**Hand-over after the visit to the glider kit builder**

They need a micro digital wing servo for the flaps and ailerons of hand-launched gliders. What they buy now is too thick for their new wing, or too weak.

- Volume: 5,000 a year. Works cost aim: €35 with lead and plug.
- Body 7 mm thick; the wing skins leave 7.5 mm clear, labels included. At most 30 mm over the mounting, 23 mm along the output shaft with its arm screw in, and 7.5 g with lead and plug.
- It sits on two posts 23.4 mm apart. The 1.4 mm screws run through the wing's thickness, square to the shaft. One article serves left and right wings, lying on either broad face.
- At 8.4 V: 0.177 N·m stall torque, 0.07 s for 60°, at most 4.9 W drawn. At 3.8 V: at least 0.08 N·m, at most 0.13 s.
- 0.06 N·m held without a time limit. For short spells, 1.8 kg on the pushrod of a 6 mm arm; at stall the rod sees 29 N.
- Travel 60° each way. Turning the arm further by hand must not harm the position sensing.
- Their arms have a 15-tooth, nominal 4 mm spline and an M2 screw, and are pressed on by thumb, up to 50 N.
- Three-wire lead with a JR plug, standard servo pulses. The lead gets tugged.
- Foam dust in the wing; no water protection asked.
- Flyers may change worn gears. A returned servo must show whether its electronics have been opened.

We make small precision metal parts. Our finest gear hob is module 0.3, and we can't grind a bore under 3 mm.

---

**A motor as thick as the case**

The body's 7 mm thickness decides most of this. With closed walls of 0.4 mm, the case takes a 6 mm motor, which has (6/7)² = 73% of the volume of a 7 mm one of the same length. I want the torque, so I take a bought coreless motor, 7 mm across and 10.5 mm long, and open the case where the motor touches the broad faces. The bore is 7.03 mm, with windows 2.4 mm wide. The wall runs down to 0.2 mm at their edges, and the bonded can backs it up. The potentiometer, 6.9 mm wide, gets windows too.

Motor and output stand side by side with parallel shafts. If the motor stood under the output, potentiometer, gears, spline and screw would need 13.5 mm above its 10.5 mm, which breaks the 23 mm limit before the case has a floor. Side by side, the body is 20 × 16.6 mm.

The case is a stack of three: a frame in the middle, a gear cover above and a bottom cover below. Two half-shells would be fewer pieces, but their joint would cut through every bearing and pin seat. In the frame, all the gear-side seats are cut in one set-up. Its two lugs lie in the middle of the thickness, so the servo fits either way up.

**Winding and ratio**

0.07 s for 60° is 857°/s, or 143 rpm. A motor wound to reach that just at 8.4 V would need 0.07 × 8.4/3.8 = 0.155 s at 3.8 V, which is too slow. So I wind for the low voltage and let the controller hold back at the high one. The motor has 10 ohms, 45,500 rpm free at 8.4 V and 1.38 mN·m at 0.84 A. With a ratio of 238:1 it runs at 34,000 rpm at the rated speed.

I assume 0.67 efficiency in the train and 0.48 ohms in bridge, shunt and lead:

- 8.4 V, winding limited to 0.68 A: 1.12 mN·m × 238 × 0.67 = 0.179 N·m. The draw is 0.68² × 10.48 = 4.85 W, plus 0.08 W for the controller's 10 mA.
- 3.8 V: 3.8/10.48 = 0.36 A gives 0.095 N·m. The free speed gives 60° in 0.116 s.
- Holding at 0.26 A: 0.068 N·m; I rate it at 0.067. The controller allows stall current for 2 s, then falls back to this.

**Five stages in 3.75 mm**

The cover's room is 6.2 mm wide, so no wheel may pass about 6.1 mm. Four stages would need 3.9:1 each. With a 10-tooth pinion of module 0.25, the last wheel would then be about 10 mm across. Five stages average 3:1 and fit, with the first four wheels stacked alternately on two fixed pins. The faces grow from 0.35 and 0.4 mm to 1.2 mm at the output. Together they take 3.15 mm, and six gaps of 0.1 mm make up the rest.

The last mesh carries 0.177/0.002875 = 62 N, so it gets module 0.25. Hobbing is out: at module 0.3 the 23-tooth output wheel would be 7.3 mm over its tips. The gears are metal injection mouldings in 16MnCr5, case-hardened to 58 HRC, with wheel and pinion in one. At 5,000 sets a year that saves pressing wheels onto pinions, and it serves the cost aim. The small bores are reamed before hardening and gauged against their pins, as we can't grind them.

Moulded teeth and stacked seats scatter, so the last two wheels are thinned by 0.03 mm. Their centres can then close by 0.03/(2 tan 25°) = 0.032 mm before the flanks jam. The price is play.

The pins are hard steel, 0.6 and 0.8 mm. At stall the thicker one puts about 62 N into the cover, 0.8 mm from the middle of the last mesh. That is 50 N·mm, or about 990 MPa. At 0.6 mm it would be 2.4 times as much.

**Carrying the output**

A ball bearing just under the spline would be best, but a stock ring with a 4 mm bore is 7 mm outside, the whole thickness of the case. A bronze bush, 4 × 5 × 0.7 mm, goes there instead, and a second one, 2 × 5 × 1.5 mm, takes the foot, 4.3 mm lower. The tooth force is 68 N along the line of action and the rod pulls with 29 N. When they act the same way the upper bush sees 52 + 44 = 96 N, or 40 MPa on the 0.6 mm of bore above its chamfer. When they oppose, the foot bush sees 16 + 15 = 31 N, or 13 MPa on 1.2 mm of bore.

A 682 ball bearing would fit the foot too, but one of this size should take no more thrust than a quarter of its static rating of about 50 N, about 12 N, and a thumb on the arm pushes with up to 50 N. The bush takes that on a ring from 2.1 to 2.4 mm across: 50/1.06 = 47 MPa, where drawn phosphor bronze yields at over 200 MPa. It adds hardly any friction, since the foot carries only 16 − 15 = 1 N when the upper bush is loaded most.

From the foot bush the thumb's push goes onto a shoulder of the frame 0.2 mm thick: 50/(π × 5.01 × 0.2) = 16 MPa in shear, and at most 6 × 50 × 0.355/(π × 5.01 × 0.2²) = 170 MPa in bending, where 7075-T6 yields at about 500 MPa. The potentiometer's shaft is spared, as its slit end slides endwise in the output's socket. The output has 0.08 mm of end play, so the case screws can't clamp it between its bushes.

The potentiometer sits directly under the output and reads the arm's true angle, whatever the gears' play. A lug under the output wheel meets the frame at 90° either way, inside the 220° track.

**Case, screws and lead**

All three case parts are milled from 7075-T6 and anodised. Walls of 0.2 to 0.45 mm and seats that must agree within hundredths would need milling even on a casting, so at this volume I save the casting tool.

The four case screws are M0.8. Their 0.9 mm holes leave 0.35 mm to the motor bore and 0.3 mm to the end face; M1 in a 1.1 mm hole would leave 0.2 mm there. The lugs are 4 × 1 mm. Stall torque puts 0.177/0.0234 = 7.6 N on each post. Over the 0.9 mm from screw to root fillet that is about 10 MPa.

The board, 10.9 × 5.9 mm, lies under the potentiometer on two feet of the frame. The motor's leads reach it through a well in the bottom cover. The underside steps up by 2.7 mm at the cable end, so the grommet sits inside the servo's own depth and the lead has room to bend. A drop of epoxy round the lead's root is wider than the grommet's slot and takes a tug.

**Putting it together, and opening it again**

Pins and foot bush go into the bare frame. Motor and potentiometer follow from below and are bonded. The lead is threaded through grommet and bottom cover and soldered to the board, and the board is fixed and soldered. Gears 1 to 4 are stacked with grease, then the output slides onto the potentiometer's shaft. The gear cover goes on with its bush pressed in, the bottom closes, and four screws from the top hold the stack.

A flyer who takes out the screws can lift the gear cover and change every gear except the motor's bonded pinion. The window labels and an oval seal cross the lower seam, and must be cut or peeled to reach the electronics.

**Check against the brief**

- Thickness: met, 7.0 mm, 7.1 over the labels and screw heads. Over the lugs: met, 26.2 mm. Along the shaft: met, 20.9 mm with screw and seal. Mass: not shown; my 6.5 g must be checked by a list with the wires and the board's components.
- Posts (1.6 mm holes, 23.4 mm apart), either-way mounting, arm screw, JR plug: met. Arm spline: 15 teeth on 3.9 mm; the fit is to be tried on their arms.
- Torque at 3.8 V: met on paper, 0.095 N·m; to be tested. At 8.4 V: not shown, as 0.179 N·m rests on the assumed efficiency; if tests show less, the ratio must rise. Draw: 4.93 W, just missed; the winding's limit must drop to 0.677 A, which leaves 0.177 N·m. Speed: not shown, as my times leave out run-up and the train's drag, which must be worked in. Standard pulses: to be tested with the firmware.
- Holding 0.06 N·m: 0.067 by design; the winding's heat is to be tested.
- 1.8 kg on a 6 mm arm, 0.106 N·m: met on paper at 8.4 V, for short spells. At 3.8 V the brief asks for only 0.08 N·m, which is 0.08/(9.81 × 0.006) = 1.36 kg on that arm; stall there is 0.095 N·m, or 1.6 kg.
- 29 N on the rod: met for strength at both bushes, 40 MPa at most against over 200; wear is to be tested. 50 N by thumb: met on paper, with 170 MPa in the frame's shoulder and 47 MPa on the foot bush, whose thrust face is to be tested.
- Travel: met. Hand-turning: stopped at 90°, inside the track; how hard a twist the stops bear is to be tested.
- Dust and lead tug: to be tested. Gear change: met, except for the motor's bonded pinion; before release the builder must say whether a new servo will do when that one wears. Visible opening: whether a carefully peeled seal shows is to be tested.
- Our hob and grinding limits: met, since no gear is hobbed and no small bore is ground.
- €35 at 5,000 a year: not costed; to be priced before release. One-piece moulded gears, bronze bushes and no casting tool serve it.

The weak spots stay open. At stall I estimate 860 MPa in the tooth roots and up to 3,000 MPa on the flanks, still to be tested. Case-hardened flanks bear about 2,400 MPa even for short spells, so the last two faces must grow by over half, to 1.9 and 1.3 mm; the 23 mm limit leaves room. Play at the output is about 1.4°, or 0.15 mm at a 6 mm arm, and a flyer may feel it; the builder must say if that is acceptable. The servo isn't waterproof.

design.py (build123d, millimetres) builds the pieces and their assembly, and ends with product, the parts list, where each made piece names the folder of its shop programs. Its other words: bodies: what moves as one, the first standing still; joins: how the copies of a body hold; joints: a tree, each at 0 in the pose drawn; couples: gears, screws, belts and cables; cables: drawn only; order: each copy with the way it comes from, and how far; show: about six seconds of the product at work; stands: false if it is held, hung or bolted down; mounted: what a wall, door or bench holds; in_place: wound, tied or threaded where it sits; yearly: how many are made in a year; spec: the ratings, loads, sizes and flows of such a product; drives: what moves each axis; tools: tool points with their payload; tolerances: datums, sizes and fits that matter, by piece. Part 1 of 2:

FILE: design.py
"""Every piece of the servo is drawn upright: X along the case toward the cable end, Y through its
thickness, Z up the output shaft from the lowest face."""
import math

from build123d import *


# Case
LENGTH, THICK, HEIGHT = 20.0, 7.0, 16.6
LOW_SEAM, HIGH_SEAM = 7.3, 13.2
CORNER_R = 0.5
TOP_CHAMFER, BOTTOM_CHAMFER = 0.2, 0.3
STEP, STEP_X, STEP_R = 2.7, 1.0, 4.0
STEP_RUN = math.sqrt(STEP_R**2 - (STEP_R - STEP / 2) ** 2)
LUG_SPAN, LUG_W, LUG_T, LUG_Z = 26.2, 4.0, 1.0, 10.9
LUG_R, LUG_ROOT_R, LUG_HOLE, LUG_PITCH = 1.0, 0.8, 1.6, 23.4
RELIEF, RELIEF_R, RELIEF_EDGE_R, LEDGE_Z = 1.8, 1.0, 0.3, 13.8
MOTOR_WINDOW, POT_WINDOW, POT_TOP = 2.4, 7.4, 10.8
SHAFT_HOLE = 4.6
LEAD_IN, ENTRY = 0.1, 0.2  # chamfers of holes, and of lips and mouths: what walls of 0.4 leave room for
SLIP = 0.03  # play of locating fits

# Screws
SCREW_X, SCREW_Y = 9.25, 2.7
SCREW_HEAD_D, SCREW_HEAD_H = 1.7, 0.6
SCREW_D, SCREW_PITCH, SCREW_L, SCREW_HOLE = 0.8, 0.2, 8.0, 0.9  # M0.8, the largest that leaves a wall beside the motor, with thread locker
SCREW_TAP_DEPTH, SCREW_DRILL_DEPTH = 2.0, 2.5
SCREWS = [(sx * SCREW_X, sy * SCREW_Y) for sx in (-1, 1) for sy in (-1, 1)]
ARM_HEAD_D, ARM_HEAD_RIM, ARM_SCREW_TOP = 3.4, 0.5, 20.8  # parked in the spline until an arm is fitted
ARM_D, ARM_PITCH, ARM_L = 2.0, 0.4, 4.0  # M2
ARM_TAP_DEPTH, ARM_DRILL_DEPTH = 3.3, 3.9

# Motor: coreless, 10 ohms, 45,500 rpm at 8.4 V; it is wound for the rated speed on one cell, and the controller limits it on two
MOTOR_D, MOTOR_TOP, MOTOR_L, MOTOR_CAP = 7.0, 11.3, 10.5, 0.7
MOTOR_FLOOR = 0.7
MOTOR_BORE = 7.03  # with room for the adhesive
MOTOR_EDGE = 0.25  # leads can and cap into their bores
BOSS_D, BOSS_H, BOSS_BORE = 2.4, 0.5, 2.41
MOTOR_SHAFT_D, MOTOR_SHAFT_L = 0.8, 1.5
CAN_WALL, MAGNET_D, WINDING_D, WINDING_WALL = 0.4, 5.0, 6.0, 0.4

# The gears are metal injection mouldings, as their teeth are finer than the finest hob
# Their bores are reamed before they are case-hardened to 58 HRC, as no wheel grinds so small a bore
# Bores are gauged against their pins.
# Gear train, greased, 238:1, with 1.4 degrees of play at the output. Each stage: module, teeth of the pinion, teeth of the wheel, face width
STAGES = [
    (0.125, 12, 37, 0.4),
    (0.125, 12, 44, 0.35),
    (0.14, 12, 38, 0.4),
    (0.2, 9, 26, 0.8),
    (0.25, 10, 23, 1.2),
]
BACKLASH = [0.025, 0.025, 0.02, 0.03, 0.03]  # taken off the wheels: room for the scatter of sintering and of the seats
ROOT_RELIEF = [0, 0, 0, 0.02, 0.02]  # the last two pinions' flanks run on under the base circle, to clear the wheels' tips
PRESSURE_ANGLE, SHIFT, ADDENDUM = 25, 0.25, 0.95  # pinions shifted out, wheels in; in modules
DECK_Z, WHEEL_GAP, END_PLAY = 12.0, 0.1, 0.03
CENTRES = [module * (pinion + wheel) / 2 for module, pinion, wheel, _ in STAGES]
LEVELS = [DECK_Z + WHEEL_GAP + sum(s[3] + WHEEL_GAP for s in STAGES[:k]) for k in range(len(STAGES))]
WHEEL_TOP = LEVELS[4] + STAGES[4][3]
CEILING = WHEEL_TOP + WHEEL_GAP
GEAR_TOPS = [LEVELS[2], LEVELS[3], LEVELS[4], CEILING]
OUTPUT_X = 4.8
PIN_B_X = OUTPUT_X - CENTRES[4]
PIN_A_X = PIN_B_X - CENTRES[1]
MOTOR_X = PIN_A_X - CENTRES[0]
AXES_X = [MOTOR_X, PIN_A_X, PIN_B_X, PIN_A_X, PIN_B_X, OUTPUT_X]
PIN_A_D, PIN_A_L, PIN_A_Z = 0.6, 4.0, MOTOR_TOP  # pressed through the deck onto an anvil in the motor's bore; the motor then shuts it in
PIN_B_D, PIN_B_L, PIN_B_Z = 0.8, 5.0, 11.25  # pressed to the floor of its hole
PIN_PRESS, PIN_END_ROOM = 0.01, 0.05
PIN_SLIP = 0.006  # of the pins in the gears and in the cover
MOTOR_PINION_Z, MOTOR_PINION_L = 11.9, 0.8
PINION_BORE = 0.82  # bonded on a centring jig, as a press fit would split the hard rim

# Output gear. Servo arm spline: 15 teeth on 4 mm
SPLINE_TEETH, SPLINE_D, SPLINE_ROOT_D, SPLINE_TOP = 15, 3.9, 3.3, 19.3
SPLINE_CREST, SPLINE_FOOT, SPLINE_CHAMFER, SPLINE_TAPER = 0.2, 0.55, 0.35, 0.5
NECK_D = 3.4
# No stock ball bearing fits between spline and wall, so the shaft runs in a bronze bush there, and in a second one at its foot, 4.3 lower,
# where a ball bearing would not stand the 50 N of a thumb that presses an arm on.
# Stall and pushrod together put up to 96 N (40 MPa) on the upper bush, and up to 31 N (13 MPa) on the foot bush.
# Thrust goes inward through the foot bush onto a shoulder of the frame, and outward through the upper bush into the cover.
BUSH_BORE, BUSH_D, BUSH_L, BUSH_PRESS = 4.0, 5.0, 0.7, 0.03  # h6 in an H7 seat; its bore is sized with a ball after pressing
OUTPUT_END_PLAY = 0.08  # between the wheel and the upper bush, so that the case screws never clamp the output
BUSH_Z = WHEEL_TOP + OUTPUT_END_PLAY
JOURNAL_D, JOURNAL_TOP = 3.992, BUSH_Z + BUSH_L
BEARING_BORE, BEARING_D, BEARING_W = 2.0, 5.0, 1.5  # the foot bush, its bore reamed
BEARING_SEAT = 5.01  # bonded with retaining compound, as a press would close its play
RECESS_Z = LEVELS[1] - WHEEL_GAP
BEARING_Z = RECESS_Z - BEARING_W
OUTPUT_HUB_D, OUTPUT_HUB_Z, SHOULDER_D, SOCKET_DEPTH = 1.992, 11.05, 2.4, 1.5  # the hub has as much play in its bush as the journal
STOP_W, STOP_H, STOP_R = 0.8, 0.75, 3.0  # a lug under the wheel meets the frame's lip at 90 degrees either way
STOP_X, STOP_FLOOR = OUTPUT_X - STOP_W / 2, LEVELS[4] - STOP_H - WHEEL_GAP
TRAVEL, ARM_REACH = 60, 6

# Rooms in the gear cover and the frame
CAVITY_R, CAVITY_X, PIN_BOSS_D = 3.1, -5.0, 1.6
RECESS_R, FIRST_ROOM_R, PINION_ROOM_R, THRUST_PAD_D = 2.95, 2.55, 1.4, 1.4
SPIGOT_TOP = LEVELS[4] - WHEEL_GAP
SPIGOT_CUTS = (-4.6, 2.9)
POCKET_X, POCKET_L, POCKET_W, POCKET_R = -0.75, 2.3, 4.0, 1.1
LIP_H = 0.5
FOOT_X, FOOT_Y, FOOT_L, FOOT_W = 0.0, 2.65, 2.0, 0.6  # the board is bonded on two feet, clear of its copper

# Rooms in the bottom cover
ROOM_X, ROOM_L, ROOM_W, ROOM_R, ROOM_FLOOR = 3.2, 10.6, 6.1, 1.1, 3.2
ROOM_LEDGE, ROOM_LEDGE_Z = 0.3, 5.2  # lies just under the board's bare long edges
NOSE_X, NOSE_W = 9.5, 3.6  # as deep as the room, so that the case stays 0.6 from the potentiometer's pads
WELL_X, WELL_W = -0.6, 2.5  # way of the motor's leads

# Potentiometer, 5 kilohms
POT_L, POT_W, POT_H, POT_LID = 7.3, 6.9, 3.45, 0.6
NOTCH_PITCH, NOTCH_L, NOTCH_H = 4.9, 1.3, 0.3
POT_SPIGOT_D, POT_SPIGOT_H, POT_SEAT = 4.29, 0.15, 4.3
POT_SHAFT_D, POT_FLAT, POT_SHAFT_TOP = 1.2, 0.3, 12.3
POT_SLIT, POT_SLIT_DEPTH = 0.15, 2.2  # the slit end is sprung: it grips the output's socket without play, and slides endwise in it
POT_SPREAD = 0.03  # the tip of the round prong stands so far out until the socket presses it back
WIPER_D, WIPER_H = 5.4, 1.2
POT_PIN_X, POT_PIN_D, POT_PIN_L = 8.2, 0.3, 2.4
STANDOFF_L, STANDOFF_W = 0.5, 2.6

# Board
BOARD_X0, BOARD_X1, BOARD_W, BOARD_T, BOARD_Z = -2.0, 8.9, 5.9, 0.8, 5.3
BOARD_TOP = BOARD_Z + BOARD_T
BOARD_CUTS = (0.7, 1.65)  # corners at the motor end and the cable end
PAD_PITCH, PAD_HOLE, MOTOR_PAD_X = 0.9, 0.4, -1.15
FILM_X, FILM_L, FILM_W = 2.6, 6.0, 5.2  # between the well and the grommet

# Grommet and lead
GROMMET_X = 7.0
FLANGE_L, FLANGE_W, FLANGE_H, FLANGE_R, FLANGE_EDGE = 2.4, 4.2, 0.8, 0.5, 0.2
OPENING_L, OPENING_W, OPENING_R = 1.9, 3.6, 0.8
BEAD, BEAD_H = 0.3, 0.6
GRIP_W = 0.7  # the slot squeezes the lead
WIRE_D = 0.85
ANCHOR_W = 1.3  # epoxy round the root of the lead, which a pull draws against the grommet
MOTOR_WIRE_D = 0.4
COIL_AT, COIL_R, COIL_PITCH, COIL_SKEW, COIL_TURNS = (14.2, 7.6), 6.5, 2.7, -6, 2.5
POT_PADS = [(POT_PIN_X, k * PAD_PITCH) for k in (-1, 0, 1)]
LEAD_PADS = [(GROMMET_X, k * PAD_PITCH) for k in (-1, 0, 1)]  # signal, plus, ground
MOTOR_PADS = [(MOTOR_PAD_X, k * PAD_PITCH / 2) for k in (-1, 1)]

# Labels, left blank
FILM_T = 0.05
LABEL_X, LABEL_Z, LABEL_L, LABEL_W, LABEL_R = 4.3, 9.1, 10.0, 8.0, 0.1
SEAL_TOP, SEAL_UNDER, SEAL_W = 8.7, 1.8, 6.0  # it wraps round the bottom edge

# Plug: JR servo socket, three contacts at 2.54 pitch for 0.64 square pins
PLUG_L, PLUG_W, PLUG_T, PLUG_PITCH, PLUG_KEY = 14.5, 7.8, 2.55, 2.54, 0.6
COLLAR_L, COLLAR = 5.0, 0.15
GATE_L, GATE_W = 3.8, 0.9
LATCH_FROM, LATCH_TO, LATCH_L, LATCH_W, LATCH_DIP = 6.3, 10.7, 2.4, 1.3, 0.4
CELL, PLUG_FRONT, PIN_HOLE, SQUARE_PIN = 1.8, 0.7, 0.9, 0.64
CONTACT, CONTACT_WALL, CONTACT_BOX_L, BARREL_D, BARREL_L = 1.7, 0.2, 5.0, 1.3, 6.5

ON_BASE = (Align.CENTER, Align.CENTER, Align.MIN)


def level(z):
    return Plane.XY.offset(z)


def gear_outline(module, teeth, shift, thinning=0.0, relief=0.0):
    """Involute spur teeth with fully rounded roots, one of them on +X. A relief is a straight foot under each flank."""
    alpha = math.radians(PRESSURE_ANGLE)
    pitch_r = module * teeth / 2
    base_r = pitch_r * math.cos(alpha)
    tip_r = pitch_r + module * (ADDENDUM + shift)
    form_r = max(base_r, pitch_r - module * (ADDENDUM - shift))
    thickness = module * (math.pi / 2 + 2 * shift * math.tan(alpha)) - thinning

    def flank(r, side, tooth):
        roll = math.acos(min(1, base_r / r))
        half = thickness / 2 / pitch_r + math.tan(alpha) - alpha - math.tan(roll) + roll
        angle = math.tau * tooth / teeth + side * half
        return r * math.cos(angle), r * math.sin(angle)

    radii = [form_r + (tip_r - form_r) * k / 5 for k in range(6)]
    with BuildSketch(mode=Mode.PRIVATE) as outline:
        with BuildLine():
            for tooth in range(teeth):
                rising, falling = (Spline([flank(r, side, tooth) for r in radii]) for side in (-1, 1))
                RadiusArc(rising @ 1, falling @ 1, -tip_r)
                if relief:
                    rising, falling = (Line(flank(form_r - relief, side, tooth), flank(form_r, side, tooth)) for side in (-1, 1))
                TangentArc(falling @ 0, flank(form_r - relief, -1, tooth + 1), tangent=-(falling % 0))
        make_face()
    return outline.sketch


def pinion_outline(stage):
    return gear_outline(STAGES[stage][0], STAGES[stage][1], SHIFT, relief=ROOT_RELIEF[stage])


def wheel_outline(stage):
    return gear_outline(STAGES[stage][0], STAGES[stage][2], -SHIFT, BACKLASH[stage])


def flatted_outline(play=0.0):
    """Section of the potentiometer's shaft, its flat toward +X."""
    with BuildSketch(mode=Mode.PRIVATE) as outline:
        Circle((POT_SHAFT_D + play) / 2)
        with Locations(((POT_SHAFT_D + play) / 2 - POT_FLAT, 0)):
            Rectangle(POT_SHAFT_D, 2 * POT_SHAFT_D, align=(Align.MIN, Align.CENTER), mode=Mode.SUBTRACT)
    return outline.sketch


def pin_hole(x, d, z_open, z_end):
    """A blind reamed hole with the drill's point, from z_open to z_end."""
    point = math.copysign(0.3 * d, z_end - z_open)
    with BuildPart(mode=Mode.PRIVATE) as hole:
        with BuildSketch(Plane.XZ):
            Polygon((x, z_open), (x + d / 2, z_open), (x + d / 2, z_end), (x, z_end + point), align=None)
        revolve(axis=Axis((x, 0, 0), (0, 0, 1)))
    return hole.part


def mouth(x, d, z, way, size=LEAD_IN):
    """The chamfer of a hole that opens at z and runs up (way 1) or down (way -1)."""
    with BuildPart(mode=Mode.PRIVATE) as cone:
        with BuildSketch(Plane.XZ):
            Polygon((x, z), (x + d / 2 + size, z), (x + d / 2, z + way * size), (x, z + way * size), align=None)
        revolve(axis=Axis((x, 0, 0), (0, 0, 1)))
    return cone.part


def make_gear_cover():
    with BuildPart() as cover:
        with BuildSketch(level(HIGH_SEAM)):
            RectangleRounded(LENGTH, THICK, CORNER_R)
        extrude(amount=LEDGE_Z - HIGH_SEAM)
        # Crown, with its corners cut away for the screw heads
        with BuildSketch(level(LEDGE_Z)) as crown:
            Rectangle(LENGTH, THICK)
            with GridLocations(LENGTH, THICK, 2, 2):
                RectangleRounded(2 * RELIEF, 2 * RELIEF, RELIEF_R, mode=Mode.SUBTRACT)
            fillet([v for v in crown.vertices() if abs(v.X) > LENGTH / 2 - 0.01 or abs(v.Y) > THICK / 2 - 0.01], RELIEF_EDGE_R)
        extrude(amount=HEIGHT - LEDGE_Z)
        chamfer(cover.edges().group_by(Axis.Z)[-1], TOP_CHAMFER)
        # Gear room, with a boss that holds gear 3 down on pin A
        with BuildSketch(level(HIGH_SEAM)):
            with Locations(((CAVITY_X + OUTPUT_X) / 2, 0)):
                SlotCenterToCenter(OUTPUT_X - CAVITY_X, 2 * CAVITY_R)
        extrude(amount=CEILING - HIGH_SEAM, mode=Mode.SUBTRACT)
        chamfer(cover.faces().sort_by(Axis.Z)[0].inner_wires()[0].edges(), ENTRY)
        with Locations((PIN_A_X, 0, LEVELS[4])):
            Cylinder(PIN_BOSS_D / 2, CEILING - LEVELS[4], align=ON_BASE)
        # Seat of the bush
        with Locations((OUTPUT_X, 0, CEILING)):
            Cylinder(BUSH_D / 2, JOURNAL_TOP - CEILING, align=ON_BASE, mode=Mode.SUBTRACT)
            Hole(SHAFT_HOLE / 2)
        # Seats of the pins
        add(pin_hole(PIN_A_X, PIN_A_D + PIN_SLIP, LEVELS[4], PIN_A_Z + PIN_A_L + PIN_END_ROOM), mode=Mode.SUBTRACT)
        with Locations((PIN_B_X, 0, CEILING)):
            Cylinder((PIN_B_D + PIN_SLIP) / 2, PIN_B_Z + PIN_B_L + PIN_END_ROOM - CEILING, align=ON_BASE, mode=Mode.SUBTRACT)
        for x, d, z in ((OUTPUT_X, BUSH_D, CEILING), (PIN_A_X, PIN_A_D + PIN_SLIP, LEVELS[4]), (PIN_B_X, PIN_B_D + PIN_SLIP, CEILING)):
            add(mouth(x, d, z, 1), mode=Mode.SUBTRACT)
        with Locations(*[(x, y, LEDGE_Z) for x, y in SCREWS]):
            Hole(SCREW_HOLE / 2)
    return cover.part


def spigot_outline():
    """The two lips that locate the gear cover."""
    with BuildSketch(mode=Mode.PRIVATE) as outline:
        with Locations(((CAVITY_X + OUTPUT_X) / 2, 0)):
            SlotCenterToCenter(OUTPUT_X - CAVITY_X, 2 * CAVITY_R - SLIP)
        with Locations((sum(SPIGOT_CUTS) / 2, 0)):
            Rectangle(SPIGOT_CUTS[1] - SPIGOT_CUTS[0], THICK, mode=Mode.SUBTRACT)
    return outline.sketch


def lip_outline():
    """The lip that enters the nose of the bottom cover."""
    with BuildSketch(mode=Mode.PRIVATE) as outline:
        with Locations((NOSE_X - SLIP, 0)):
            RectangleRounded(NOSE_W, NOSE_W - SLIP, ROOM_R, align=(Align.MAX, Align.CENTER))
        with Locations((OUTPUT_X, 0)):
            Rectangle(POT_WINDOW, THICK, mode=Mode.SUBTRACT)
    return outline.sketch


def make_frame():
    with BuildPart() as frame:
        # Lugs
        with BuildSketch(level(LUG_Z)) as plan:
            RectangleRounded(LENGTH, THICK, CORNER_R)
            Rectangle(LUG_SPAN, LUG_T)
            fillet([v for v in plan.vertices() if abs(v.Y) < LUG_T and abs(v.X) < LUG_PITCH / 2], LUG_ROOT_R)
        extrude(amount=LUG_W / 2, both=True)
        fillet([e for e in frame.edges().filter_by(Axis.Y) if abs(e.center().X) > LUG_PITCH / 2], LUG_R)
        with Locations(Plane.XZ):
            with Locations((-LUG_PITCH / 2, LUG_Z), (LUG_PITCH / 2, LUG_Z)):
                Hole(LUG_HOLE / 2)
        with BuildSketch(level(LOW_SEAM)):
            RectangleRounded(LENGTH, THICK, CORNER_R)
        extrude(amount=HIGH_SEAM - LOW_SEAM)
        # Lips for both covers
        with BuildSketch(level(HIGH_SEAM)):
            add(spigot_outline())
        extrude(amount=SPIGOT_TOP - HIGH_SEAM)
        chamfer(frame.edges().group_by(Axis.Z)[-1], ENTRY)
        with BuildSketch(level(LOW_SEAM)):
            add(lip_outline())
        extrude(amount=-LIP_H)
        # Feet for the board
        with BuildSketch(level(LOW_SEAM)):
            with Locations((FOOT_X, -FOOT_Y), (FOOT_X, FOOT_Y)):
                Rectangle(FOOT_L, FOOT_W)
        extrude(amount=BOARD_TOP - LOW_SEAM)
        # Recess for the gears, deeper for the first stage, with a pad for each pin's stack to stand on
        with BuildSketch(level(RECESS_Z)):
            with Locations(((PIN_A_X + PIN_B_X) / 2, 0)):
                SlotCenterToCenter(PIN_B_X - PIN_A_X, 2 * RECESS_R)
        extrude(amount=SPIGOT_TOP - RECESS_Z, mode=Mode.SUBTRACT)
        with BuildSketch(level(DECK_Z)):
            with Locations((PIN_A_X, 0)):
                Circle(FIRST_ROOM_R)
            with Locations(((MOTOR_X + PIN_A_X) / 2, 0)):
                SlotCenterToCenter(PIN_A_X - MOTOR_X, 2 * PINION_ROOM_R)
        extrude(amount=SPIGOT_TOP - DECK_Z, mode=Mode.SUBTRACT)
        with Locations((PIN_A_X, 0, DECK_Z), (PIN_B_X, 0, RECESS_Z)):
            Cylinder(THRUST_PAD_D / 2, WHEEL_GAP, align=ON_BASE)
        # Step in the lip, whose two faces stop the output's lug
        with Locations((STOP_X, 0, STOP_FLOOR)):
            Box(THICK, THICK, SPIGOT_TOP - STOP_FLOOR, align=(Align.MIN, Align.CENTER, Align.MIN), mode=Mode.SUBTRACT)
        # Seat of the foot bush, whole all round, with its shoulder and a wider way in
        with BuildSketch(Plane.XZ):
            with Locations((OUTPUT_X, 0)):
                seat, way_in = BEARING_SEAT / 2, BEARING_D / 2 + LEAD_IN
                Polygon((0, BEARING_Z), (seat, BEARING_Z), (seat, RECESS_Z - LEAD_IN), (way_in, RECESS_Z), (way_in, SPIGOT_TOP), (0, SPIGOT_TOP), align=None)
        revolve(axis=Axis((OUTPUT_X, 0, 0), (0, 0, 1)), mode=Mode.SUBTRACT)
        # Motor bore and its windows
        with BuildSketch(level(LOW_SEAM)):
            with Locations((MOTOR_X, 0)):
                Circle(MOTOR_BORE / 2)
                Rectangle(MOTOR_WINDOW, 2 * THICK)
        extrude(amount=MOTOR_TOP - LOW_SEAM, mode=Mode.SUBTRACT)
        # Slot for the potentiometer, and a lightening pocket beside it
        with BuildSketch(level(LOW_SEAM)):
            with Locations((OUTPUT_X, 0)):
                Rectangle(POT_WINDOW, 2 * THICK)
            with Locations((POCKET_X, 0)):
                RectangleRounded(POCKET_L, POCKET_W, POCKET_R)
        extrude(amount=POT_TOP - LOW_SEAM, mode=Mode.SUBTRACT)
        # Seats of the motor's boss, the potentiometer's spigot and the pins
        for x, d in ((MOTOR_X, BOSS_BORE), (OUTPUT_X, POT_SEAT), (PIN_A_X, PIN_A_D - PIN_PRESS)):
            with Locations((x, 0, DECK_Z)):
                Hole(d / 2)
        add(pin_hole(PIN_B_X, PIN_B_D - PIN_PRESS, LEVELS[1], PIN_B_Z + PIN_END_ROOM), mode=Mode.SUBTRACT)
        for x, d, z, way in ((MOTOR_X, MOTOR_BORE, LOW_SEAM, 1), (MOTOR_X, BOSS_BORE, MOTOR_TOP, 1),
                             (PIN_A_X, PIN_A_D - PIN_PRESS, LEVELS[0], -1), (PIN_B_X, PIN_B_D - PIN_PRESS, LEVELS[1], -1)):
            add(mouth(x, d, z, way), mode=Mode.SUBTRACT)
        with Locations(*[(x, y, HIGH_SEAM) for x, y in SCREWS]):
            Hole(SCREW_HOLE / 2)
    return frame.part


def room_outline(width):
    """The board's room with its nose."""
    with BuildSketch(mode=Mode.PRIVATE) as outline:
        with Locations((ROOM_X, 0)):
            RectangleRounded(ROOM_L, width, ROOM_R)
        with Locations((NOSE_X - NOSE_W / 2, 0)):
            RectangleRounded(NOSE_W, NOSE_W, ROOM_R)
    return outline.sketch


def make_bottom_cover():
    end, cut = LENGTH / 2, BOTTOM_CHAMFER
    with BuildPart() as cover:
        # Side profile with its S-curve
        with BuildSketch(Plane.XZ):
            with BuildLine():
                Polyline((STEP_X + STEP_RUN, STEP), (end - cut, STEP), (end, STEP + cut), (end, LOW_SEAM),
                         (-end, LOW_SEAM), (-end, cut), (cut - end, 0), (STEP_X - STEP_RUN, 0))
                RadiusArc((STEP_X - STEP_RUN, 0), (STEP_X, STEP / 2), -STEP_R)
                RadiusArc((STEP_X, STEP / 2), (STEP_X + STEP_RUN, STEP), STEP_R)
            make_face()
        extrude(amount=THICK / 2, both=True)
        chamfer([e for e in cover.edges() if abs(e.center().Y) > 1 and e.center().Z < STEP + 0.01 and abs(e.center().X) < end - cut], cut)
        with BuildSketch():
            RectangleRounded(LENGTH, THICK, CORNER_R)
        extrude(amount=LOW_SEAM, mode=Mode.INTERSECT)
        # Room for the board, with a ledge along each side
        with BuildSketch(level(ROOM_LEDGE_Z)):
            add(room_outline(ROOM_W))
        extrude(amount=LOW_SEAM, mode=Mode.SUBTRACT)
        for x, length, width in ((ROOM_X, ROOM_L, ROOM_W), (NOSE_X - NOSE_W / 2, NOSE_W, NOSE_W)):
            with BuildPart(mode=Mode.SUBTRACT) as lead_in:
                with BuildSketch(level(LOW_SEAM - ENTRY)):
                    with Locations((x, 0)):
                        RectangleRounded(length + 2 * ENTRY, width + 2 * ENTRY, ROOM_R + ENTRY)
                extrude(amount=2 * ENTRY)
                chamfer(lead_in.edges().group_by(Axis.Z)[0], ENTRY)
        with BuildSketch(level(ROOM_FLOOR)):
            add(room_outline(ROOM_W - 2 * ROOM_LEDGE))
        extrude(amount=LOW_SEAM, mode=Mode.SUBTRACT)
        # Motor bore, its windows, and the well for its leads
        with BuildSketch(level(MOTOR_FLOOR)):
            with Locations((MOTOR_X, 0)):
                Circle(MOTOR_BORE / 2)
                Rectangle(MOTOR_WINDOW, 2 * THICK)
            with Locations(((MOTOR_X + WELL_X) / 2, 0)):
                RectangleRounded(WELL_X - MOTOR_X, WELL_W, ROOM_R)
        extrude(amount=LOW_SEAM, mode=Mode.SUBTRACT)
        add(mouth(MOTOR_X, MOTOR_BORE, LOW_SEAM, -1), mode=Mode.SUBTRACT)
        # Opening for the grommet
        with BuildSketch():
            with Locations((GROMMET_X, 0)):
                RectangleRounded(OPENING_L, OPENING_W, OPENING_R)
        extrude(amount=LOW_SEAM, mode=Mode.SUBTRACT)
        # Four tapped holes
        with Locations(*[(x, y, LOW_SEAM) for x, y in SCREWS]):
            Hole(SCREW_D / 2, depth=SCREW_TAP_DEPTH)
            Hole((SCREW_D - SCREW_PITCH) / 2, depth=SCREW_DRILL_DEPTH)
    return cover.part


def gear_bore(number):
    """Bore of the motor pinion (0) and of gears 1 to 4."""
    return [PINION_BORE, PIN_A_D + PIN_SLIP, PIN_B_D + PIN_SLIP, PIN_A_D + PIN_SLIP, PIN_B_D + PIN_SLIP][number]


def make_motor_pinion(bored=True):
    with BuildPart() as pinion:
        with BuildSketch():
            add(pinion_outline(0))
        extrude(amount=MOTOR_PINION_L)
        if bored:
            Hole(gear_bore(0) / 2)
            add(mouth(0, gear_bore(0), 0, 1), mode=Mode.SUBTRACT)
    return pinion.part


def compound_gear(number, bored):
    """A wheel on z = 0 with the next stage's pinion above it."""
    with BuildPart() as gear:
        with BuildSketch():
            add(wheel_outline(number - 1))
        extrude(amount=STAGES[number - 1][3])
        with BuildSketch():
            add(pinion_outline(number))
        extrude(amount=GEAR_TOPS[number - 1] - LEVELS[number - 1] - END_PLAY)
        if bored:
            Hole(gear_bore(number) / 2)
            add(mouth(0, gear_bore(number), 0, 1), mode=Mode.SUBTRACT)
    return gear.part


def make_gear_1(bored=True):
    return compound_gear(1, bored)


def make_gear_2(bored=True):
    return compound_gear(2, bored)


def make_gear_3(bored=True):
    return compound_gear(3, bored)


def make_gear_4(bored=True):
    return compound_gear(4, bored)


def make_output_gear(stock=0.0):
    """Wheel, bearing journal and spline in one. With stock it is the moulded blank, before drilling, broaching and grinding."""
    with BuildPart() as gear:
        # Spline
        with BuildSketch(level(JOURNAL_TOP)):
            Circle(SPLINE_ROOT_D / 2)
            with PolarLocations(0, SPLINE_TEETH):
                foot = SPLINE_ROOT_D / 2 - LEAD_IN / 2
                Polygon((foot, -SPLINE_FOOT / 2), (SPLINE_D / 2, -SPLINE_CREST / 2), (SPLINE_D / 2, SPLINE_CREST / 2), (foot, SPLINE_FOOT / 2), align=None)
        extrude(amount=SPLINE_TOP - JOURNAL_TOP)
        crest = SPLINE_D / 2 + LEAD_IN / 2
        with BuildSketch(Plane.XZ):
            Polygon((crest, SPLINE_TOP - SPLINE_CHAMFER - LEAD_IN / 2), (crest, SPLINE_TOP), (SPLINE_D / 2 - SPLINE_CHAMFER, SPLINE_TOP), align=None)
            if not stock:
                Polygon((crest, JOURNAL_TOP), (crest, HEIGHT + SPLINE_TAPER + LEAD_IN), (NECK_D / 2, HEIGHT), align=None)
        revolve(axis=Axis.Z, mode=Mode.SUBTRACT)
        # Hub, shoulder and journal
        hub, journal = OUTPUT_HUB_D / 2 + stock, JOURNAL_D / 2 + stock
        with BuildSketch(Plane.XZ):
            Polygon((0, OUTPUT_HUB_Z), (OUTPUT_HUB_D / 2 - ENTRY, OUTPUT_HUB_Z), (hub, OUTPUT_HUB_Z + ENTRY + stock), (hub, RECESS_Z),
                    (SHOULDER_D / 2, RECESS_Z), (SHOULDER_D / 2, WHEEL_TOP), (journal, WHEEL_TOP), (journal, JOURNAL_TOP),
                    (NECK_D / 2, HEIGHT), (0, HEIGHT), align=None)
        revolve(axis=Axis.Z)
        # Wheel and stop lug
        with BuildSketch(level(LEVELS[4])):
            add(wheel_outline(4))
        extrude(amount=STAGES[4][3])
        with BuildSketch(level(LEVELS[4])):
            RectangleRounded(STOP_R, STOP_W, LEAD_IN / 2, align=(Align.MIN, Align.CENTER))
        extrude(amount=STOP_H, dir=(0, 0, -1))
        # Socket for the potentiometer's flatted shaft
        with BuildSketch(level(OUTPUT_HUB_Z)):
            add(flatted_outline(-4 * stock))
        extrude(amount=SOCKET_DEPTH, mode=Mode.SUBTRACT)
        if not stock:
            with Locations((0, 0, SPLINE_TOP)):
                Hole(ARM_D / 2, depth=ARM_TAP_DEPTH)
            add(pin_hole(0, ARM_D - ARM_PITCH, SPLINE_TOP, SPLINE_TOP - ARM_DRILL_DEPTH), mode=Mode.SUBTRACT)
    return gear.part


def make_bush():
    """Its thrust face lies on z = 0."""
    with BuildPart() as bush:
        Cylinder((BUSH_D + BUSH_PRESS) / 2, BUSH_L, align=ON_BASE)
        chamfer(bush.edges().group_by(Axis.Z)[-1], LEAD_IN)
        Hole(BUSH_BORE / 2)
        add(mouth(0, BUSH_BORE, 0, 1), mode=Mode.SUBTRACT)
    return bush.part


def make_foot_bush():
    """Its thrust face is the upper one."""
    with BuildPart() as bush:
        Cylinder(BEARING_D / 2, BEARING_W, align=ON_BASE)
        chamfer(bush.edges().group_by(Axis.Z)[0], LEAD_IN)
        Hole(BEARING_BORE / 2)
        for z, way in ((0, 1), (BEARING_W, -1)):
            add(mouth(0, BEARING_BORE, z, way, LEAD_IN / 2), mode=Mode.SUBTRACT)
    return bush.part


def make_board():
    with BuildPart() as board:
        with BuildSketch():
            Polygon(*board_corners(), align=None)
            with Locations(*POT_PADS, *LEAD_PADS, *MOTOR_PADS):
                Circle(PAD_HOLE / 2, mode=Mode.SUBTRACT)
        extrude(amount=BOARD_T)
    return board.part


def board_corners():
    y, (near, far) = BOARD_W / 2, BOARD_CUTS
    half = [(BOARD_X0, near - y), (BOARD_X0 + near, -y), (BOARD_X1 - far, -y), (BOARD_X1, far - y)]
    return half + [(x, -y) for x, y in reversed(half)]


def make_grommet():
    """Its flange lies under z = 0, against the bottom cover."""
    with BuildPart() as grommet:
        with BuildSketch():
            RectangleRounded(FLANGE_L, FLANGE_W, FLANGE_R)
        extrude(amount=-FLANGE_H)
        fillet(grommet.edges().group_by(Axis.Z)[0], FLANGE_EDGE)
        with BuildSketch():
            RectangleRounded(OPENING_L, OPENING_W, OPENING_R)
        extrude(amount=ROOM_FLOOR - STEP)
        # Bead that snaps in behind the wall
        with BuildSketch(level(ROOM_FLOOR - STEP)):
            RectangleRounded(OPENING_L + 2 * BEAD, OPENING_W + 2 * BEAD, OPENING_R + BEAD)
        extrude(amount=BEAD_H)
        chamfer(grommet.edges().group_by(Axis.Z)[-1], 1.5 * BEAD)
        with BuildSketch():
            SlotCenterToCenter(2 * PAD_PITCH, GRIP_W, rotation=90)
        extrude(amount=FLANGE_W, both=True, mode=Mode.SUBTRACT)
    return grommet.part


def film(length, width):
    with BuildPart() as sheet:
        with BuildSketch():
            RectangleRounded(length, width, LABEL_R)
        extrude(amount=FILM_T)
    return sheet.part


def make_window_label():
    return film(LABEL_L, LABEL_W)


def make_insulating_film():
    return film(FILM_L, FILM_W)


def make_seal_label():
    """An oval that lies on z = 0 along +X, and folds down round the case's edge on the Y axis."""
    with BuildPart() as label:
        with BuildSketch(Plane.XZ):
            for skin, mode in ((FILM_T, Mode.ADD), (0, Mode.SUBTRACT)):
                with Locations((-skin, skin)):
                    RectangleRounded(LENGTH, LENGTH, BOTTOM_CHAMFER + skin, align=(Align.MIN, Align.MAX), mode=mode)
        extrude(amount=SEAL_W, both=True)
        with BuildSketch(Plane((0, 0, 0), x_dir=(1, 0, 1), z_dir=(-1, 0, 1))):
            with Locations(((SEAL_TOP - SEAL_UNDER) / math.sqrt(8), 0)):
                Ellipse((SEAL_TOP + SEAL_UNDER) / math.sqrt(8), SEAL_W / 2)
        extrude(amount=SEAL_TOP, both=True, mode=Mode.INTERSECT)
    return label.part


def make_lead_anchor():
    """It hangs under z = 0, the board's underside, and ends just over the grommet."""
    with BuildPart() as anchor:
        with BuildSketch():
            SlotCenterToCenter(2 * PAD_PITCH, ANCHOR_W, rotation=90)
            SlotCenterToCenter(2 * PAD_PITCH, WIRE_D, rotation=90, mode=Mode.SUBTRACT)
        extrude(amount=ROOM_FLOOR + BEAD_H + LEAD_IN / 2 - BOARD_Z)
    return anchor.part


# Bought parts. The motor's origin is the middle of its front face.

def make_motor_can():
    """Can, front boss and the fixed magnet."""
    can_l = MOTOR_L - MOTOR_CAP
    with BuildPart() as can:
        with BuildSketch():
            Circle(MOTOR_D / 2)
        extrude(amount=-can_l)
        fillet(can.edges().group_by(Axis.Z)[-1], MOTOR_EDGE)
        Cylinder(BOSS_D / 2, BOSS_H, align=ON_BASE)
        chamfer(can.edges().group_by(Axis.Z)[-1], LEAD_IN)
        # Air gap round the magnet, and the room of the commutator
        with BuildSketch(level(-CAN_WALL)):
            Circle(MOTOR_D / 2 - CAN_WALL)
            Circle(MAGNET_D / 2, mode=Mode.SUBTRACT)
        extrude(amount=-can_l, mode=Mode.SUBTRACT)
        with Locations((0, 0, -can_l)):
            Cylinder(MAGNET_D / 2, 2 * MOTOR_CAP, align=ON_BASE, mode=Mode.SUBTRACT)
        Hole((MOTOR_SHAFT_D + SLIP) / 2)
    return can.part


def make_motor_cap():
    """Brush cap; the two leads leave it toward +X."""
    with BuildPart() as cap:
        with Locations((0, 0, -MOTOR_L)):
            Cylinder(MOTOR_D / 2, MOTOR_CAP, align=ON_BASE)
        fillet(cap.edges().group_by(Axis.Z)[0], MOTOR_EDGE)
        with Locations((0, 0, MOTOR_CAP - MOTOR_L)):
            Cylinder(MOTOR_D / 2 - CAN_WALL, CAN_WALL, align=ON_BASE)
            Cylinder(BOSS_D / 2, CAN_WALL, align=ON_BASE, mode=Mode.SUBTRACT)
    return cap.part


def make_motor_rotor():
    """Shaft, commutator and the cup of the winding."""
    foot = MOTOR_CAP - MOTOR_L
    with BuildPart() as rotor:
        with Locations((0, 0, foot + MOTOR_CAP)):
            Cylinder(WINDING_D / 2, -foot - 2 * MOTOR_CAP, align=ON_BASE)
        with Locations((0, 0, foot + MOTOR_CAP + WINDING_WALL)):
            Cylinder(WINDING_D / 2 - WINDING_WALL, MOTOR_L, align=ON_BASE, mode=Mode.SUBTRACT)
        with Locations((0, 0, foot + SLIP)):
            Cylinder(MOTOR_SHAFT_D, MOTOR_CAP, align=ON_BASE)
            Cylinder(MOTOR_SHAFT_D / 2, MOTOR_SHAFT_L - foot - SLIP, align=ON_BASE)
        chamfer(rotor.edges().group_by(Axis.Z)[-1], LEAD_IN)
    return rotor.part


def make_pot_body():
    """Its origin is the middle of its top face."""
    with BuildPart() as body:
        with BuildSketch():
            RectangleRounded(POT_L, POT_W, 2 * LEAD_IN)
        extrude(amount=-POT_H)
        # Seam under its lid
        with BuildSketch(level(-POT_LID)):
            Rectangle(2 * POT_L, 2 * POT_W)
            Rectangle(POT_L - 2 * LEAD_IN, POT_W - 2 * LEAD_IN, mode=Mode.SUBTRACT)
        extrude(amount=-LEAD_IN, mode=Mode.SUBTRACT)
        # Notches in the lid's long edges
        with BuildSketch():
            with GridLocations(NOTCH_PITCH, POT_W, 2, 2):
                Rectangle(NOTCH_L, 2 * NOTCH_H)
        extrude(amount=-NOTCH_H, mode=Mode.SUBTRACT)
        # Spigot that centres it under the foot bush, and the wiper's room
        Cylinder(POT_SPIGOT_D / 2, POT_SPIGOT_H, align=ON_BASE)
        chamfer(body.edges().group_by(Axis.Z)[-1], LEAD_IN / 2)
        with Locations((0, 0, -POT_H / 2)):
            Cylinder(WIPER_D / 2 + LEAD_IN, WIPER_H + 2 * SLIP, mode=Mode.SUBTRACT)
            Cylinder((POT_SHAFT_D + SLIP) / 2, 2 * POT_H, align=ON_BASE, mode=Mode.SUBTRACT)
        # Three terminals that stand in the board, in a moulded stand-off that sets its height
        with BuildSketch(level(-POT_H)):
            with Locations((POT_PIN_X - OUTPUT_X, 0)):
                Rectangle(STANDOFF_L, STANDOFF_W)
        extrude(amount=BOARD_TOP - POT_TOP + POT_H)
        with BuildSketch(level(-POT_H)):
            with Locations(*[(x - OUTPUT_X, y) for x, y in POT_PADS]):
                Circle(POT_PIN_D / 2)
        extrude(amount=-POT_PIN_L)
    return body.part


def make_pot_shaft():
    flat_from, top = OUTPUT_HUB_Z - LEAD_IN - POT_TOP, POT_SHAFT_TOP - POT_TOP
    with BuildPart() as shaft:
        with Locations((0, 0, -POT_H / 2)):
            Cylinder(WIPER_D / 2, WIPER_H)
            Cylinder(POT_SHAFT_D / 2, POT_H / 2 + flat_from, align=ON_BASE)
        # The flatted prong stands straight, the round one leans out
        for lean, side in ((0, Keep.TOP), (-POT_SPREAD, Keep.BOTTOM)):
            with BuildPart() as prong:
                with BuildSketch(level(flat_from)):
                    add(flatted_outline())
                extrude(amount=top - flat_from, dir=(lean, 0, top - flat_from - ENTRY))
                chamfer(prong.edges().group_by(Axis.Z)[-1], ENTRY)
                split(bisect_by=Plane.YZ.offset(-POT_FLAT / 2), keep=side)
        with Locations((-POT_FLAT / 2, 0, top - POT_SLIT_DEPTH)):
            Box(POT_SLIT, 2 * POT_SHAFT_D, POT_H, align=ON_BASE, mode=Mode.SUBTRACT)
    return shaft.part


def gear_pin(d, length):
    with BuildPart() as pin:
        Cylinder(d / 2, length, align=ON_BASE)
        chamfer(pin.edges().filter_by(GeomType.CIRCLE), d / 10)
    return pin.part


def make_pin_a():
    return gear_pin(PIN_A_D, PIN_A_L)


def make_pin_b():
    return gear_pin(PIN_B_D, PIN_B_L)


def cross_recess(top, across, width, depth):
    with BuildPart(mode=Mode.PRIVATE) as recess:
        for plane in (Plane.XZ, Plane.YZ):
            with BuildSketch(plane):
                Polygon((-across / 2, top), (-width / 2, top - depth), (width / 2, top - depth), (across / 2, top), align=None)
            extrude(amount=width / 2, both=True)
    return recess.part


def make_case_screw():
    with BuildPart() as screw:
        Cylinder(SCREW_HEAD_D / 2, SCREW_HEAD_H, align=ON_BASE)
        fillet(screw.edges().group_by(Axis.Z)[-1], SCREW_HEAD_H / 2)
        with BuildSketch():
            Circle(SCREW_D / 2)
        extrude(amount=-SCREW_L)
        chamfer(screw.edges().group_by(Axis.Z)[0], SCREW_PITCH / 2)
        add(cross_recess(SCREW_HEAD_H, 0.7 * SCREW_HEAD_D, SCREW_D / 4, 0.7 * SCREW_HEAD_H), mode=Mode.SUBTRACT)
    return screw.part


ARM_HEAD_H = ARM_HEAD_RIM + (ARM_HEAD_D - ARM_D) / 2


def make_arm_screw():
    """Countersunk; its origin is the middle of the head's top."""
    with BuildPart() as screw:
        with BuildSketch(Plane.XZ):
            Polygon((0, 0), (0, -ARM_L), (ARM_D / 2, -ARM_L), (ARM_D / 2, -ARM_HEAD_H), (ARM_HEAD_D / 2, -ARM_HEAD_RIM), (ARM_HEAD_D / 2, 0), align=None)
        revolve(axis=Axis.Z)
        fillet(screw.edges().group_by(Axis.Z)[-1], ARM_HEAD_RIM / 2)
        chamfer(screw.edges().group_by(Axis.Z)[0], ARM_PITCH / 2)
        add(cross_recess(0, 0.65 * ARM_HEAD_D, ARM_D / 4, ARM_HEAD_H), mode=Mode.SUBTRACT)
    return screw.part


PLUG_CELLS = [k * PLUG_PITCH for k in (-1, 0, 1)]

def make_plug():
    """The wires enter at y = 0, the mouth is toward +Y, and the latches face +Z."""
    with BuildPart() as plug:
        Box(PLUG_W, PLUG_L, PLUG_T, align=(Align.CENTER, Align.MIN, Align.CENTER))
        chamfer(plug.edges().filter_by(Axis.Y).group_by(Axis.Z)[0], PLUG_KEY)
        chamfer(plug.edges().group_by(Axis.Y)[-1], 2 * LEAD_IN)
        with Locations((0, 0, PLUG_T / 2)):
            Box(PLUG_W + 2 * COLLAR, COLLAR_L, PLUG_T + COLLAR, align=(Align.CENTER, Align.MIN, Align.MAX))
        # Groove in the collar's back
        with BuildSketch(level(-PLUG_T / 2)):
            SlotOverall(2 * GATE_L, GATE_W, rotation=90)
        extrude(amount=-COLLAR, mode=Mode.SUBTRACT)
        with Locations(*[(x, 0, 0) for x in PLUG_CELLS]):
            Box(CELL, PLUG_L - PLUG_FRONT, CELL, align=(Align.CENTER, Align.MIN, Align.CENTER), mode=Mode.SUBTRACT)
            Box(PIN_HOLE, 2 * PLUG_L, PIN_HOLE, mode=Mode.SUBTRACT)
        with BuildSketch(Plane.XZ.offset(-PLUG_L)):
            with Locations(*[(x, 0) for x in PLUG_CELLS]):
                Rectangle(CELL, CELL)
        extrude(amount=PLUG_FRONT / 2, taper=45, mode=Mode.SUBTRACT)
        # Window, with a latch behind each contact
        with Locations((0, LATCH_FROM, CELL / 2 - LEAD_IN)):
            Box(2 * PLUG_W, LATCH_TO - LATCH_FROM, PLUG_T, align=(Align.CENTER, Align.MIN, Align.MIN), mode=Mode.SUBTRACT)
        for x in PLUG_CELLS:
            with BuildSketch(Plane.YZ.offset(x)):
                Polygon((LATCH_FROM, CELL / 2), (LATCH_FROM + LATCH_L, CELL / 2 - LATCH_DIP / 2), (LATCH_FROM + LATCH_L, PLUG_T / 2 - LATCH_DIP / 2), (LATCH_FROM, PLUG_T / 2), align=None)
            extrude(amount=LATCH_W / 2, both=True)
    return plug.part


def make_contact():
    """A box for the pin from y = 0 forward, and the crimp barrel behind it."""
    with BuildPart() as contact:
        Box(CONTACT, CONTACT_BOX_L, CONTACT, align=(Align.CENTER, Align.MIN, Align.CENTER))
        chamfer(contact.edges().filter_by(Axis.Y), CONTACT_WALL)
        with Locations((0, CONTACT_WALL, 0)):
            Box(SQUARE_PIN, CONTACT_BOX_L, SQUARE_PIN, align=(Align.CENTER, Align.MIN, Align.CENTER), mode=Mode.SUBTRACT)
        with BuildSketch(Plane.XZ):
            Circle(BARREL_D / 2)
            Circle(WIRE_D / 2, mode=Mode.SUBTRACT)
        extrude(amount=BARREL_L)
    return contact.part


# Places

LYING = Pos(0, 0, THICK / 2 + FILM_T) * Rot(-90, 0, 0)


def at(x, y, z, turn=0):
    """A place in the upright servo."""
    return LYING * Pos(x, y, z) * Rot(0, 0, turn)


def point(x, y, z):
    return list(at(x, y, z).position)


def mesh_angles():
    """Turn of the motor pinion, gears 1 to 4 and the output gear at neutral, each tooth in a gap."""
    angles = [0.0]
    for stage in reversed(range(len(STAGES))):
        _, pinion, wheel, _ = STAGES[stage]
        toward = 0 if AXES_X[stage + 1] > AXES_X[stage] else 180
        angles.insert(0, toward + (180 - wheel * (angles[0] - toward - 180)) % 360 / pinion)
    return angles


TURNS = mesh_angles()
PLUG_PLACE = Pos(35, 23, PLUG_T / 2 + COLLAR) * Rot(0, 0, -45)
CONTACT_Y = LATCH_FROM + LATCH_L + END_PLAY


def lead_wire(k):
    """Way of the signal (-1), plus (0) or ground (1) wire: from its pad through the grommet, round the coil, into its contact."""
    x, y = LEAD_PADS[k + 1]
    pad, mouth = Vector(point(x, y, BOARD_Z)), Vector(point(x, y, STEP))
    bend = 3 * WIRE_D
    way = [(pad, Vector(0, -1, 0)), (mouth, Vector(0, -1, 0)), (mouth + Vector(bend, -bend, bend / 5), Vector(1, 0, 0.3))]
    coil = Plane(Pos(*COIL_AT, COIL_R + WIRE_D / 2) * Rot(0, 0, COIL_SKEW))
    for angle in range(30, round(360 * COIL_TURNS) + 1, 30):
        a = math.radians(angle)
        place = coil.from_local_coords((COIL_PITCH * angle / 360 + k * WIRE_D, -COIL_R * math.cos(a), COIL_R * math.sin(a)))
        way.append((place, coil.x_dir * (COIL_PITCH / math.tau / COIL_R) + coil.y_dir * math.sin(a) + coil.z_dir * math.cos(a)))
    plug = Plane(PLUG_PLACE)
    way.append((plug.from_local_coords((k * WIRE_D, -11, 0)), plug.y_dir))
    way += [(plug.from_local_coords((k * PLUG_PITCH, y, 0)), plug.y_dir) for y in (0, CONTACT_Y - BARREL_L / 2)]
    return [["case", list(place), list(heading.normalized())] for place, heading in way]


def motor_wire(y):
    """From the brush cap through the well, and up to its pad."""
    z, start = MOTOR_TOP - MOTOR_L + MOTOR_CAP / 2, MOTOR_X + MOTOR_D / 2
    return [["case", point(start, y, z), [1, 0, 0]], ["case", point(MOTOR_PAD_X, y, z + MOTOR_PAD_X - start), [0, 1, 0]], ["case", point(MOTOR_PAD_X, y, BOARD_Z), [0, 1, 0]]]


if __name__ == "__main__":
    case_screw, label, contact = make_case_screw(), make_window_label(), make_contact()
    assembly = Compound(children=[
        LYING * make_frame(),  # Frame-1
        LYING * make_gear_cover(),  # Gear cover-1
        LYING * make_bottom_cover(),  # Bottom cover-1
        *[at(x, y, LEDGE_Z, 30) * case_screw for x, y in SCREWS],  # Case screw
        at(MOTOR_X, 0, MOTOR_TOP) * make_motor_can(),  # Motor can-1
        at(MOTOR_X, 0, MOTOR_TOP) * make_motor_cap(),  # Motor cap-1
        at(MOTOR_X, 0, MOTOR_TOP) * make_motor_rotor(),  # Motor rotor-1
        at(MOTOR_X, 0, MOTOR_PINION_Z, TURNS[0]) * make_motor_pinion(),  # Motor pinion-1
        at(PIN_A_X, 0, PIN_A_Z) * make_pin_a(),  # Pin A-1
        at(PIN_B_X, 0, PIN_B_Z) * make_pin_b(),  # Pin B-1
        at(AXES_X[1], 0, LEVELS[0], TURNS[1]) * make_gear_1(),  # First gear-1
        at(AXES_X[2], 0, LEVELS[1], TURNS[2]) * make_gear_2(),  # Second gear-1
        at(AXES_X[3], 0, LEVELS[2], TURNS[3]) * make_gear_3(),  # Third gear-1
        at(AXES_X[4], 0, LEVELS[3], TURNS[4]) * make_gear_4(),  # Fourth gear-1
        at(OUTPUT_X, 0, 0) * make_output_gear(),  # Output gear-1
        at(OUTPUT_X, 0, BUSH_Z) * make_bush(),  # Output bush-1
        at(OUTPUT_X, 0, BEARING_Z) * make_foot_bush(),  # Foot bush-1
        at(OUTPUT_X, 0, ARM_SCREW_TOP) * make_arm_screw(),  # Arm screw-1
        at(OUTPUT_X, 0, POT_TOP) * make_pot_body(),  # Potentiometer-1
        at(OUTPUT_X, 0, POT_TOP) * make_pot_shaft(),  # Potentiometer shaft-1
        at(0, 0, BOARD_Z) * make_board(),  # Control board-1
        at(GROMMET_X, 0, BOARD_Z) * make_lead_anchor(),  # Lead anchor-1
        at(FILM_X, 0, ROOM_FLOOR) * make_insulating_film(),  # Insulating film-1
        at(GROMMET_X, 0, STEP) * make_grommet(),  # Grommet-1
        *[at(LABEL_X, side * THICK / 2, LABEL_Z) * Rot(-90 * side, 0, 0) * label for side in (-1, 1)],  # Window label
        at(-LENGTH / 2, 0, 0) * Rot(0, -90, 0) * make_seal_label(),  # Seal label-1
        PLUG_PLACE * make_plug(),  # Plug housing-1
        *[PLUG_PLACE * Pos(x, CONTACT_Y, 0) * contact for x in PLUG_CELLS],  # Plug contact
    ])

ALUMINIUM, GEAR_STEEL = "aluminium 7075-T6", "case-hardening steel 16MnCr5"
SILVER, RED = "#e2e3e6 anodised aluminium", "#c01e2a anodised aluminium"
MOTOR = "coreless DC motor 7 x 10.5, 8.4 V, 10 ohms, 0.84 A stall, 45500 rpm, 1.38 mNm"
POTENTIOMETER = "servo potentiometer 5k linear, 7.3 x 6.9 x 3.5, 220 degrees, hardened slit shaft"
ALONG_SHAFT, AGAINST_SHAFT = [0, 1, 0], [0, -1, 0]
TRAIN = ["motor", "first gear", "second gear", "third gear", "fourth gear", "output"]
GEARS = ["Motor pinion-1", "First gear-1", "Second gear-1", "Third gear-1", "Fourth gear-1", "Output gear-1"]

product = {
    "name": "X06H digital wing servo",
    "yearly": 5000,
    "pieces": {
        "Frame": {"folder": "frame", "material": ALUMINIUM, "finish": RED},
        "Gear cover": {"folder": "gear_cover", "material": ALUMINIUM, "finish": SILVER},
        "Bottom cover": {"folder": "bottom_cover", "material": ALUMINIUM, "finish": SILVER},
        "Motor pinion": {"folder": "motor_pinion", "material": GEAR_STEEL, "finish": "steel"},
        "First gear": {"folder": "gear_1", "material": GEAR_STEEL, "finish": "steel"},
        "Second gear": {"folder": "gear_2", "material": GEAR_STEEL, "finish": "steel"},
        "Third gear": {"folder": "gear_3", "material": GEAR_STEEL, "finish": "steel"},
        "Fourth gear": {"folder": "gear_4", "material": GEAR_STEEL, "finish": "steel"},
        "Output gear": {"folder": "output_gear", "material": GEAR_STEEL, "finish": "steel",
                        "threads": [{"male": False, "d": ARM_D, "pitch": ARM_PITCH, "from": [0, 0, SPLINE_TOP], "to": [0, 0, SPLINE_TOP - ARM_TAP_DEPTH]}]},
        "Output bush": {"folder": "bush", "material": "phosphor bronze", "finish": "bronze"},
        "Foot bush": {"folder": "foot_bush", "material": "phosphor bronze", "finish": "bronze"},
        "Control board": {"folder": "board", "material": "FR4", "finish": "green plastic"},
        "Grommet": {"folder": "grommet", "material": "silicone", "finish": "black rubber"},
        "Insulating film": {"folder": "insulating_film", "material": "PET", "finish": "#d9a030 plastic"},
        "Window label": {"folder": "window_label", "material": "PET", "finish": "clear"},
        "Seal label": {"folder": "seal_label", "material": "PET", "finish": "#f0e4e8 plastic"},
        "Motor can": {"bought": MOTOR, "material": "steel", "finish": "nickel", "grams": 1.35},
        "Motor cap": {"bought": MOTOR, "material": "PA6", "finish": "white plastic", "grams": 0.05},
        "Motor rotor": {"bought": MOTOR, "material": "steel", "finish": "copper", "grams": 0.3},
        "Potentiometer": {"bought": POTENTIOMETER, "material": "PBT-GF30", "finish": "black plastic", "grams": 0.22},
        "Potentiometer shaft": {"bought": POTENTIOMETER, "material": "steel", "finish": "stainless steel", "grams": 0.07},
        "Pin A": {"bought": "hardened and ground precision pin 0.6 x 4, 60 HRC", "material": "bearing steel 100Cr6", "finish": "steel", "grams": 0.009},
        "Pin B": {"bought": "hardened and ground precision pin 0.8 x 5, 60 HRC", "material": "bearing steel 100Cr6", "finish": "steel", "grams": 0.02},
        "Case screw": {"bought": "cross-recess pan head precision screw M0.8x8", "material": "steel", "finish": "nickel", "grams": 0.04,
                       "threads": [{"male": True, "d": SCREW_D, "pitch": SCREW_PITCH, "from": [0, 0, 0], "to": [0, 0, -SCREW_L]}]},
        "Arm screw": {"bought": "cross-recess countersunk precision screw M2x4", "material": "steel", "finish": "nickel", "grams": 0.1,
                      "threads": [{"male": True, "d": ARM_D, "pitch": ARM_PITCH, "from": [0, 0, -ARM_HEAD_H], "to": [0, 0, -ARM_L]}]},
        "Lead anchor": {"bought": "two-part epoxy adhesive, one drop", "material": "epoxy resin", "finish": "black plastic", "grams": 0.003},
        "Plug housing": {"bought": "JR servo plug housing, 3 way, 2.54 pitch", "material": "PA6", "finish": "black plastic", "grams": 0.17},
        "Plug contact": {"bought": "crimp socket contact for 0.64 square pins, 3 A", "material": "brass", "finish": "gold", "grams": 0.05},
    },
    "bodies": {
        "case": ["Frame-1"],
        "output": ["Output gear-1", "Arm screw-1", "Potentiometer shaft-1"],
        "motor": ["Motor rotor-1", "Motor pinion-1"],
        **{body: [gear] for body, gear in zip(TRAIN[1:5], GEARS[1:5])},
    },
    "joins": [
        ["Motor can-1", "Frame-1", "glue"],
        ["Potentiometer-1", "Frame-1", "glue"],
        ["Motor pinion-1", "Motor rotor-1", "glue"],
        ["Pin A-1", "Frame-1", "press"],
        ["Pin B-1", "Frame-1", "press"],
        ["Foot bush-1", "Frame-1", "glue"],
        ["Output bush-1", "Gear cover-1", "press"],
        ["Control board-1", "Frame-1", "glue"],
        ["Lead anchor-1", "Control board-1", "glue"],
        ["Potentiometer-1", "Control board-1", "solder"],
        ["Grommet-1", "Bottom cover-1", "snap"],
        ["Insulating film-1", "Bottom cover-1", "glue"],
        ["Window label-1", "Frame-1", "glue"],
        ["Window label-2", "Frame-1", "glue"],
        ["Seal label-1", "Bottom cover-1", "glue"],
        *[[f"Plug contact-{k}", "Plug housing-1", "snap"] for k in (1, 2, 3)],
    ],
    "joints": [
        {"name": "output", "type": "hinge", "on": "case", "moves": "output", "at": point(OUTPUT_X, 0, BUSH_Z), "axis": ALONG_SHAFT, "range": [-TRAVEL, TRAVEL]},
        *[{"name": body, "type": "hinge", "on": "case", "moves": body, "at": point(x, 0, z), "axis": ALONG_SHAFT}
          for body, x, z in zip(TRAIN[:5], AXES_X, [MOTOR_TOP, *LEVELS])],
    ],
    "couples": [{"follows": TRAIN[k], "drive": TRAIN[k + 1], "ratio": -STAGES[k][2] / STAGES[k][1], "between": [GEARS[k], GEARS[k + 1]]} for k in reversed(range(5))],
    # Stall torque 1.8 kg cm and 0.07 s for 60 degrees at 8.4 V; rated at the winding's continuous 0.26 A, so the full load is for short spells
    "drives": [{"joint": "output", "by": ["Motor can-1", "Motor rotor-1"], "rated": 0.067, "peak": 0.177, "speed": 857}],
    # The load acts at the hole of a 6 mm arm, which comes loose with the servo and isn't drawn
    "tools": [{"on": "Output gear-1", "at": point(OUTPUT_X + ARM_REACH, 0, SPLINE_TOP - 1), "payload_kg": 1.8}],
    "tolerances": {
        "Gear cover": {"features": [{"at": [OUTPUT_X + BUSH_D / 2, 0, BUSH_Z + BUSH_L / 2], "size": "H7"}]},
        "Output bush": {"features": [{"at": [(BUSH_D + BUSH_PRESS) / 2, 0, BUSH_L / 2], "size": "h6"}]},
    },
    "stands": False,
    "mounted": ["Frame-1"],  # in use, two screws hold its lugs in the wing
    # VBAT: 3.8 to 8.4 V from the receiver by the red and brown wires, 0.22 A continuous at most, 0.58 A at stall; it feeds bridge U2 (1.8 A, with its own cut-out for a short circuit).
    # Limits: U2's current returns through shunt R2 to U1's converter. U1 pulses the bridge at 100 kHz, and keeps the supply to 0.58 A (0.68 A in the winding at 8.4 V) and the output to its rated speed.
    # Stall guard: U1 sums the winding's heat, gives the stall current for 2 s at most, then holds 0.26 A in the winding.
    # +3V3: from regulator U3, 10 mA, for controller U1, the bridge's logic and the potentiometer's track.
    # Motor: U2's two outputs, by the red and blue leads. Potentiometer: its three pins stand in the board, the wiper goes to U1's converter.
    # Command: the orange wire, through R1 to U1. There is no brake or stop button; without pulses U1 lets the motor go.
    "cables": [
        *[{"d": WIRE_D, "finish": colour, "through": lead_wire(k)} for k, colour in ((-1, "#f07830 plastic"), (0, "#d02820 plastic"), (1, "#5a3a30 plastic"))],
        *[{"d": MOTOR_WIRE_D, "finish": colour, "through": motor_wire(y)} for (_, y), colour in zip(MOTOR_PADS, ("red plastic", "blue plastic"))],
    ],
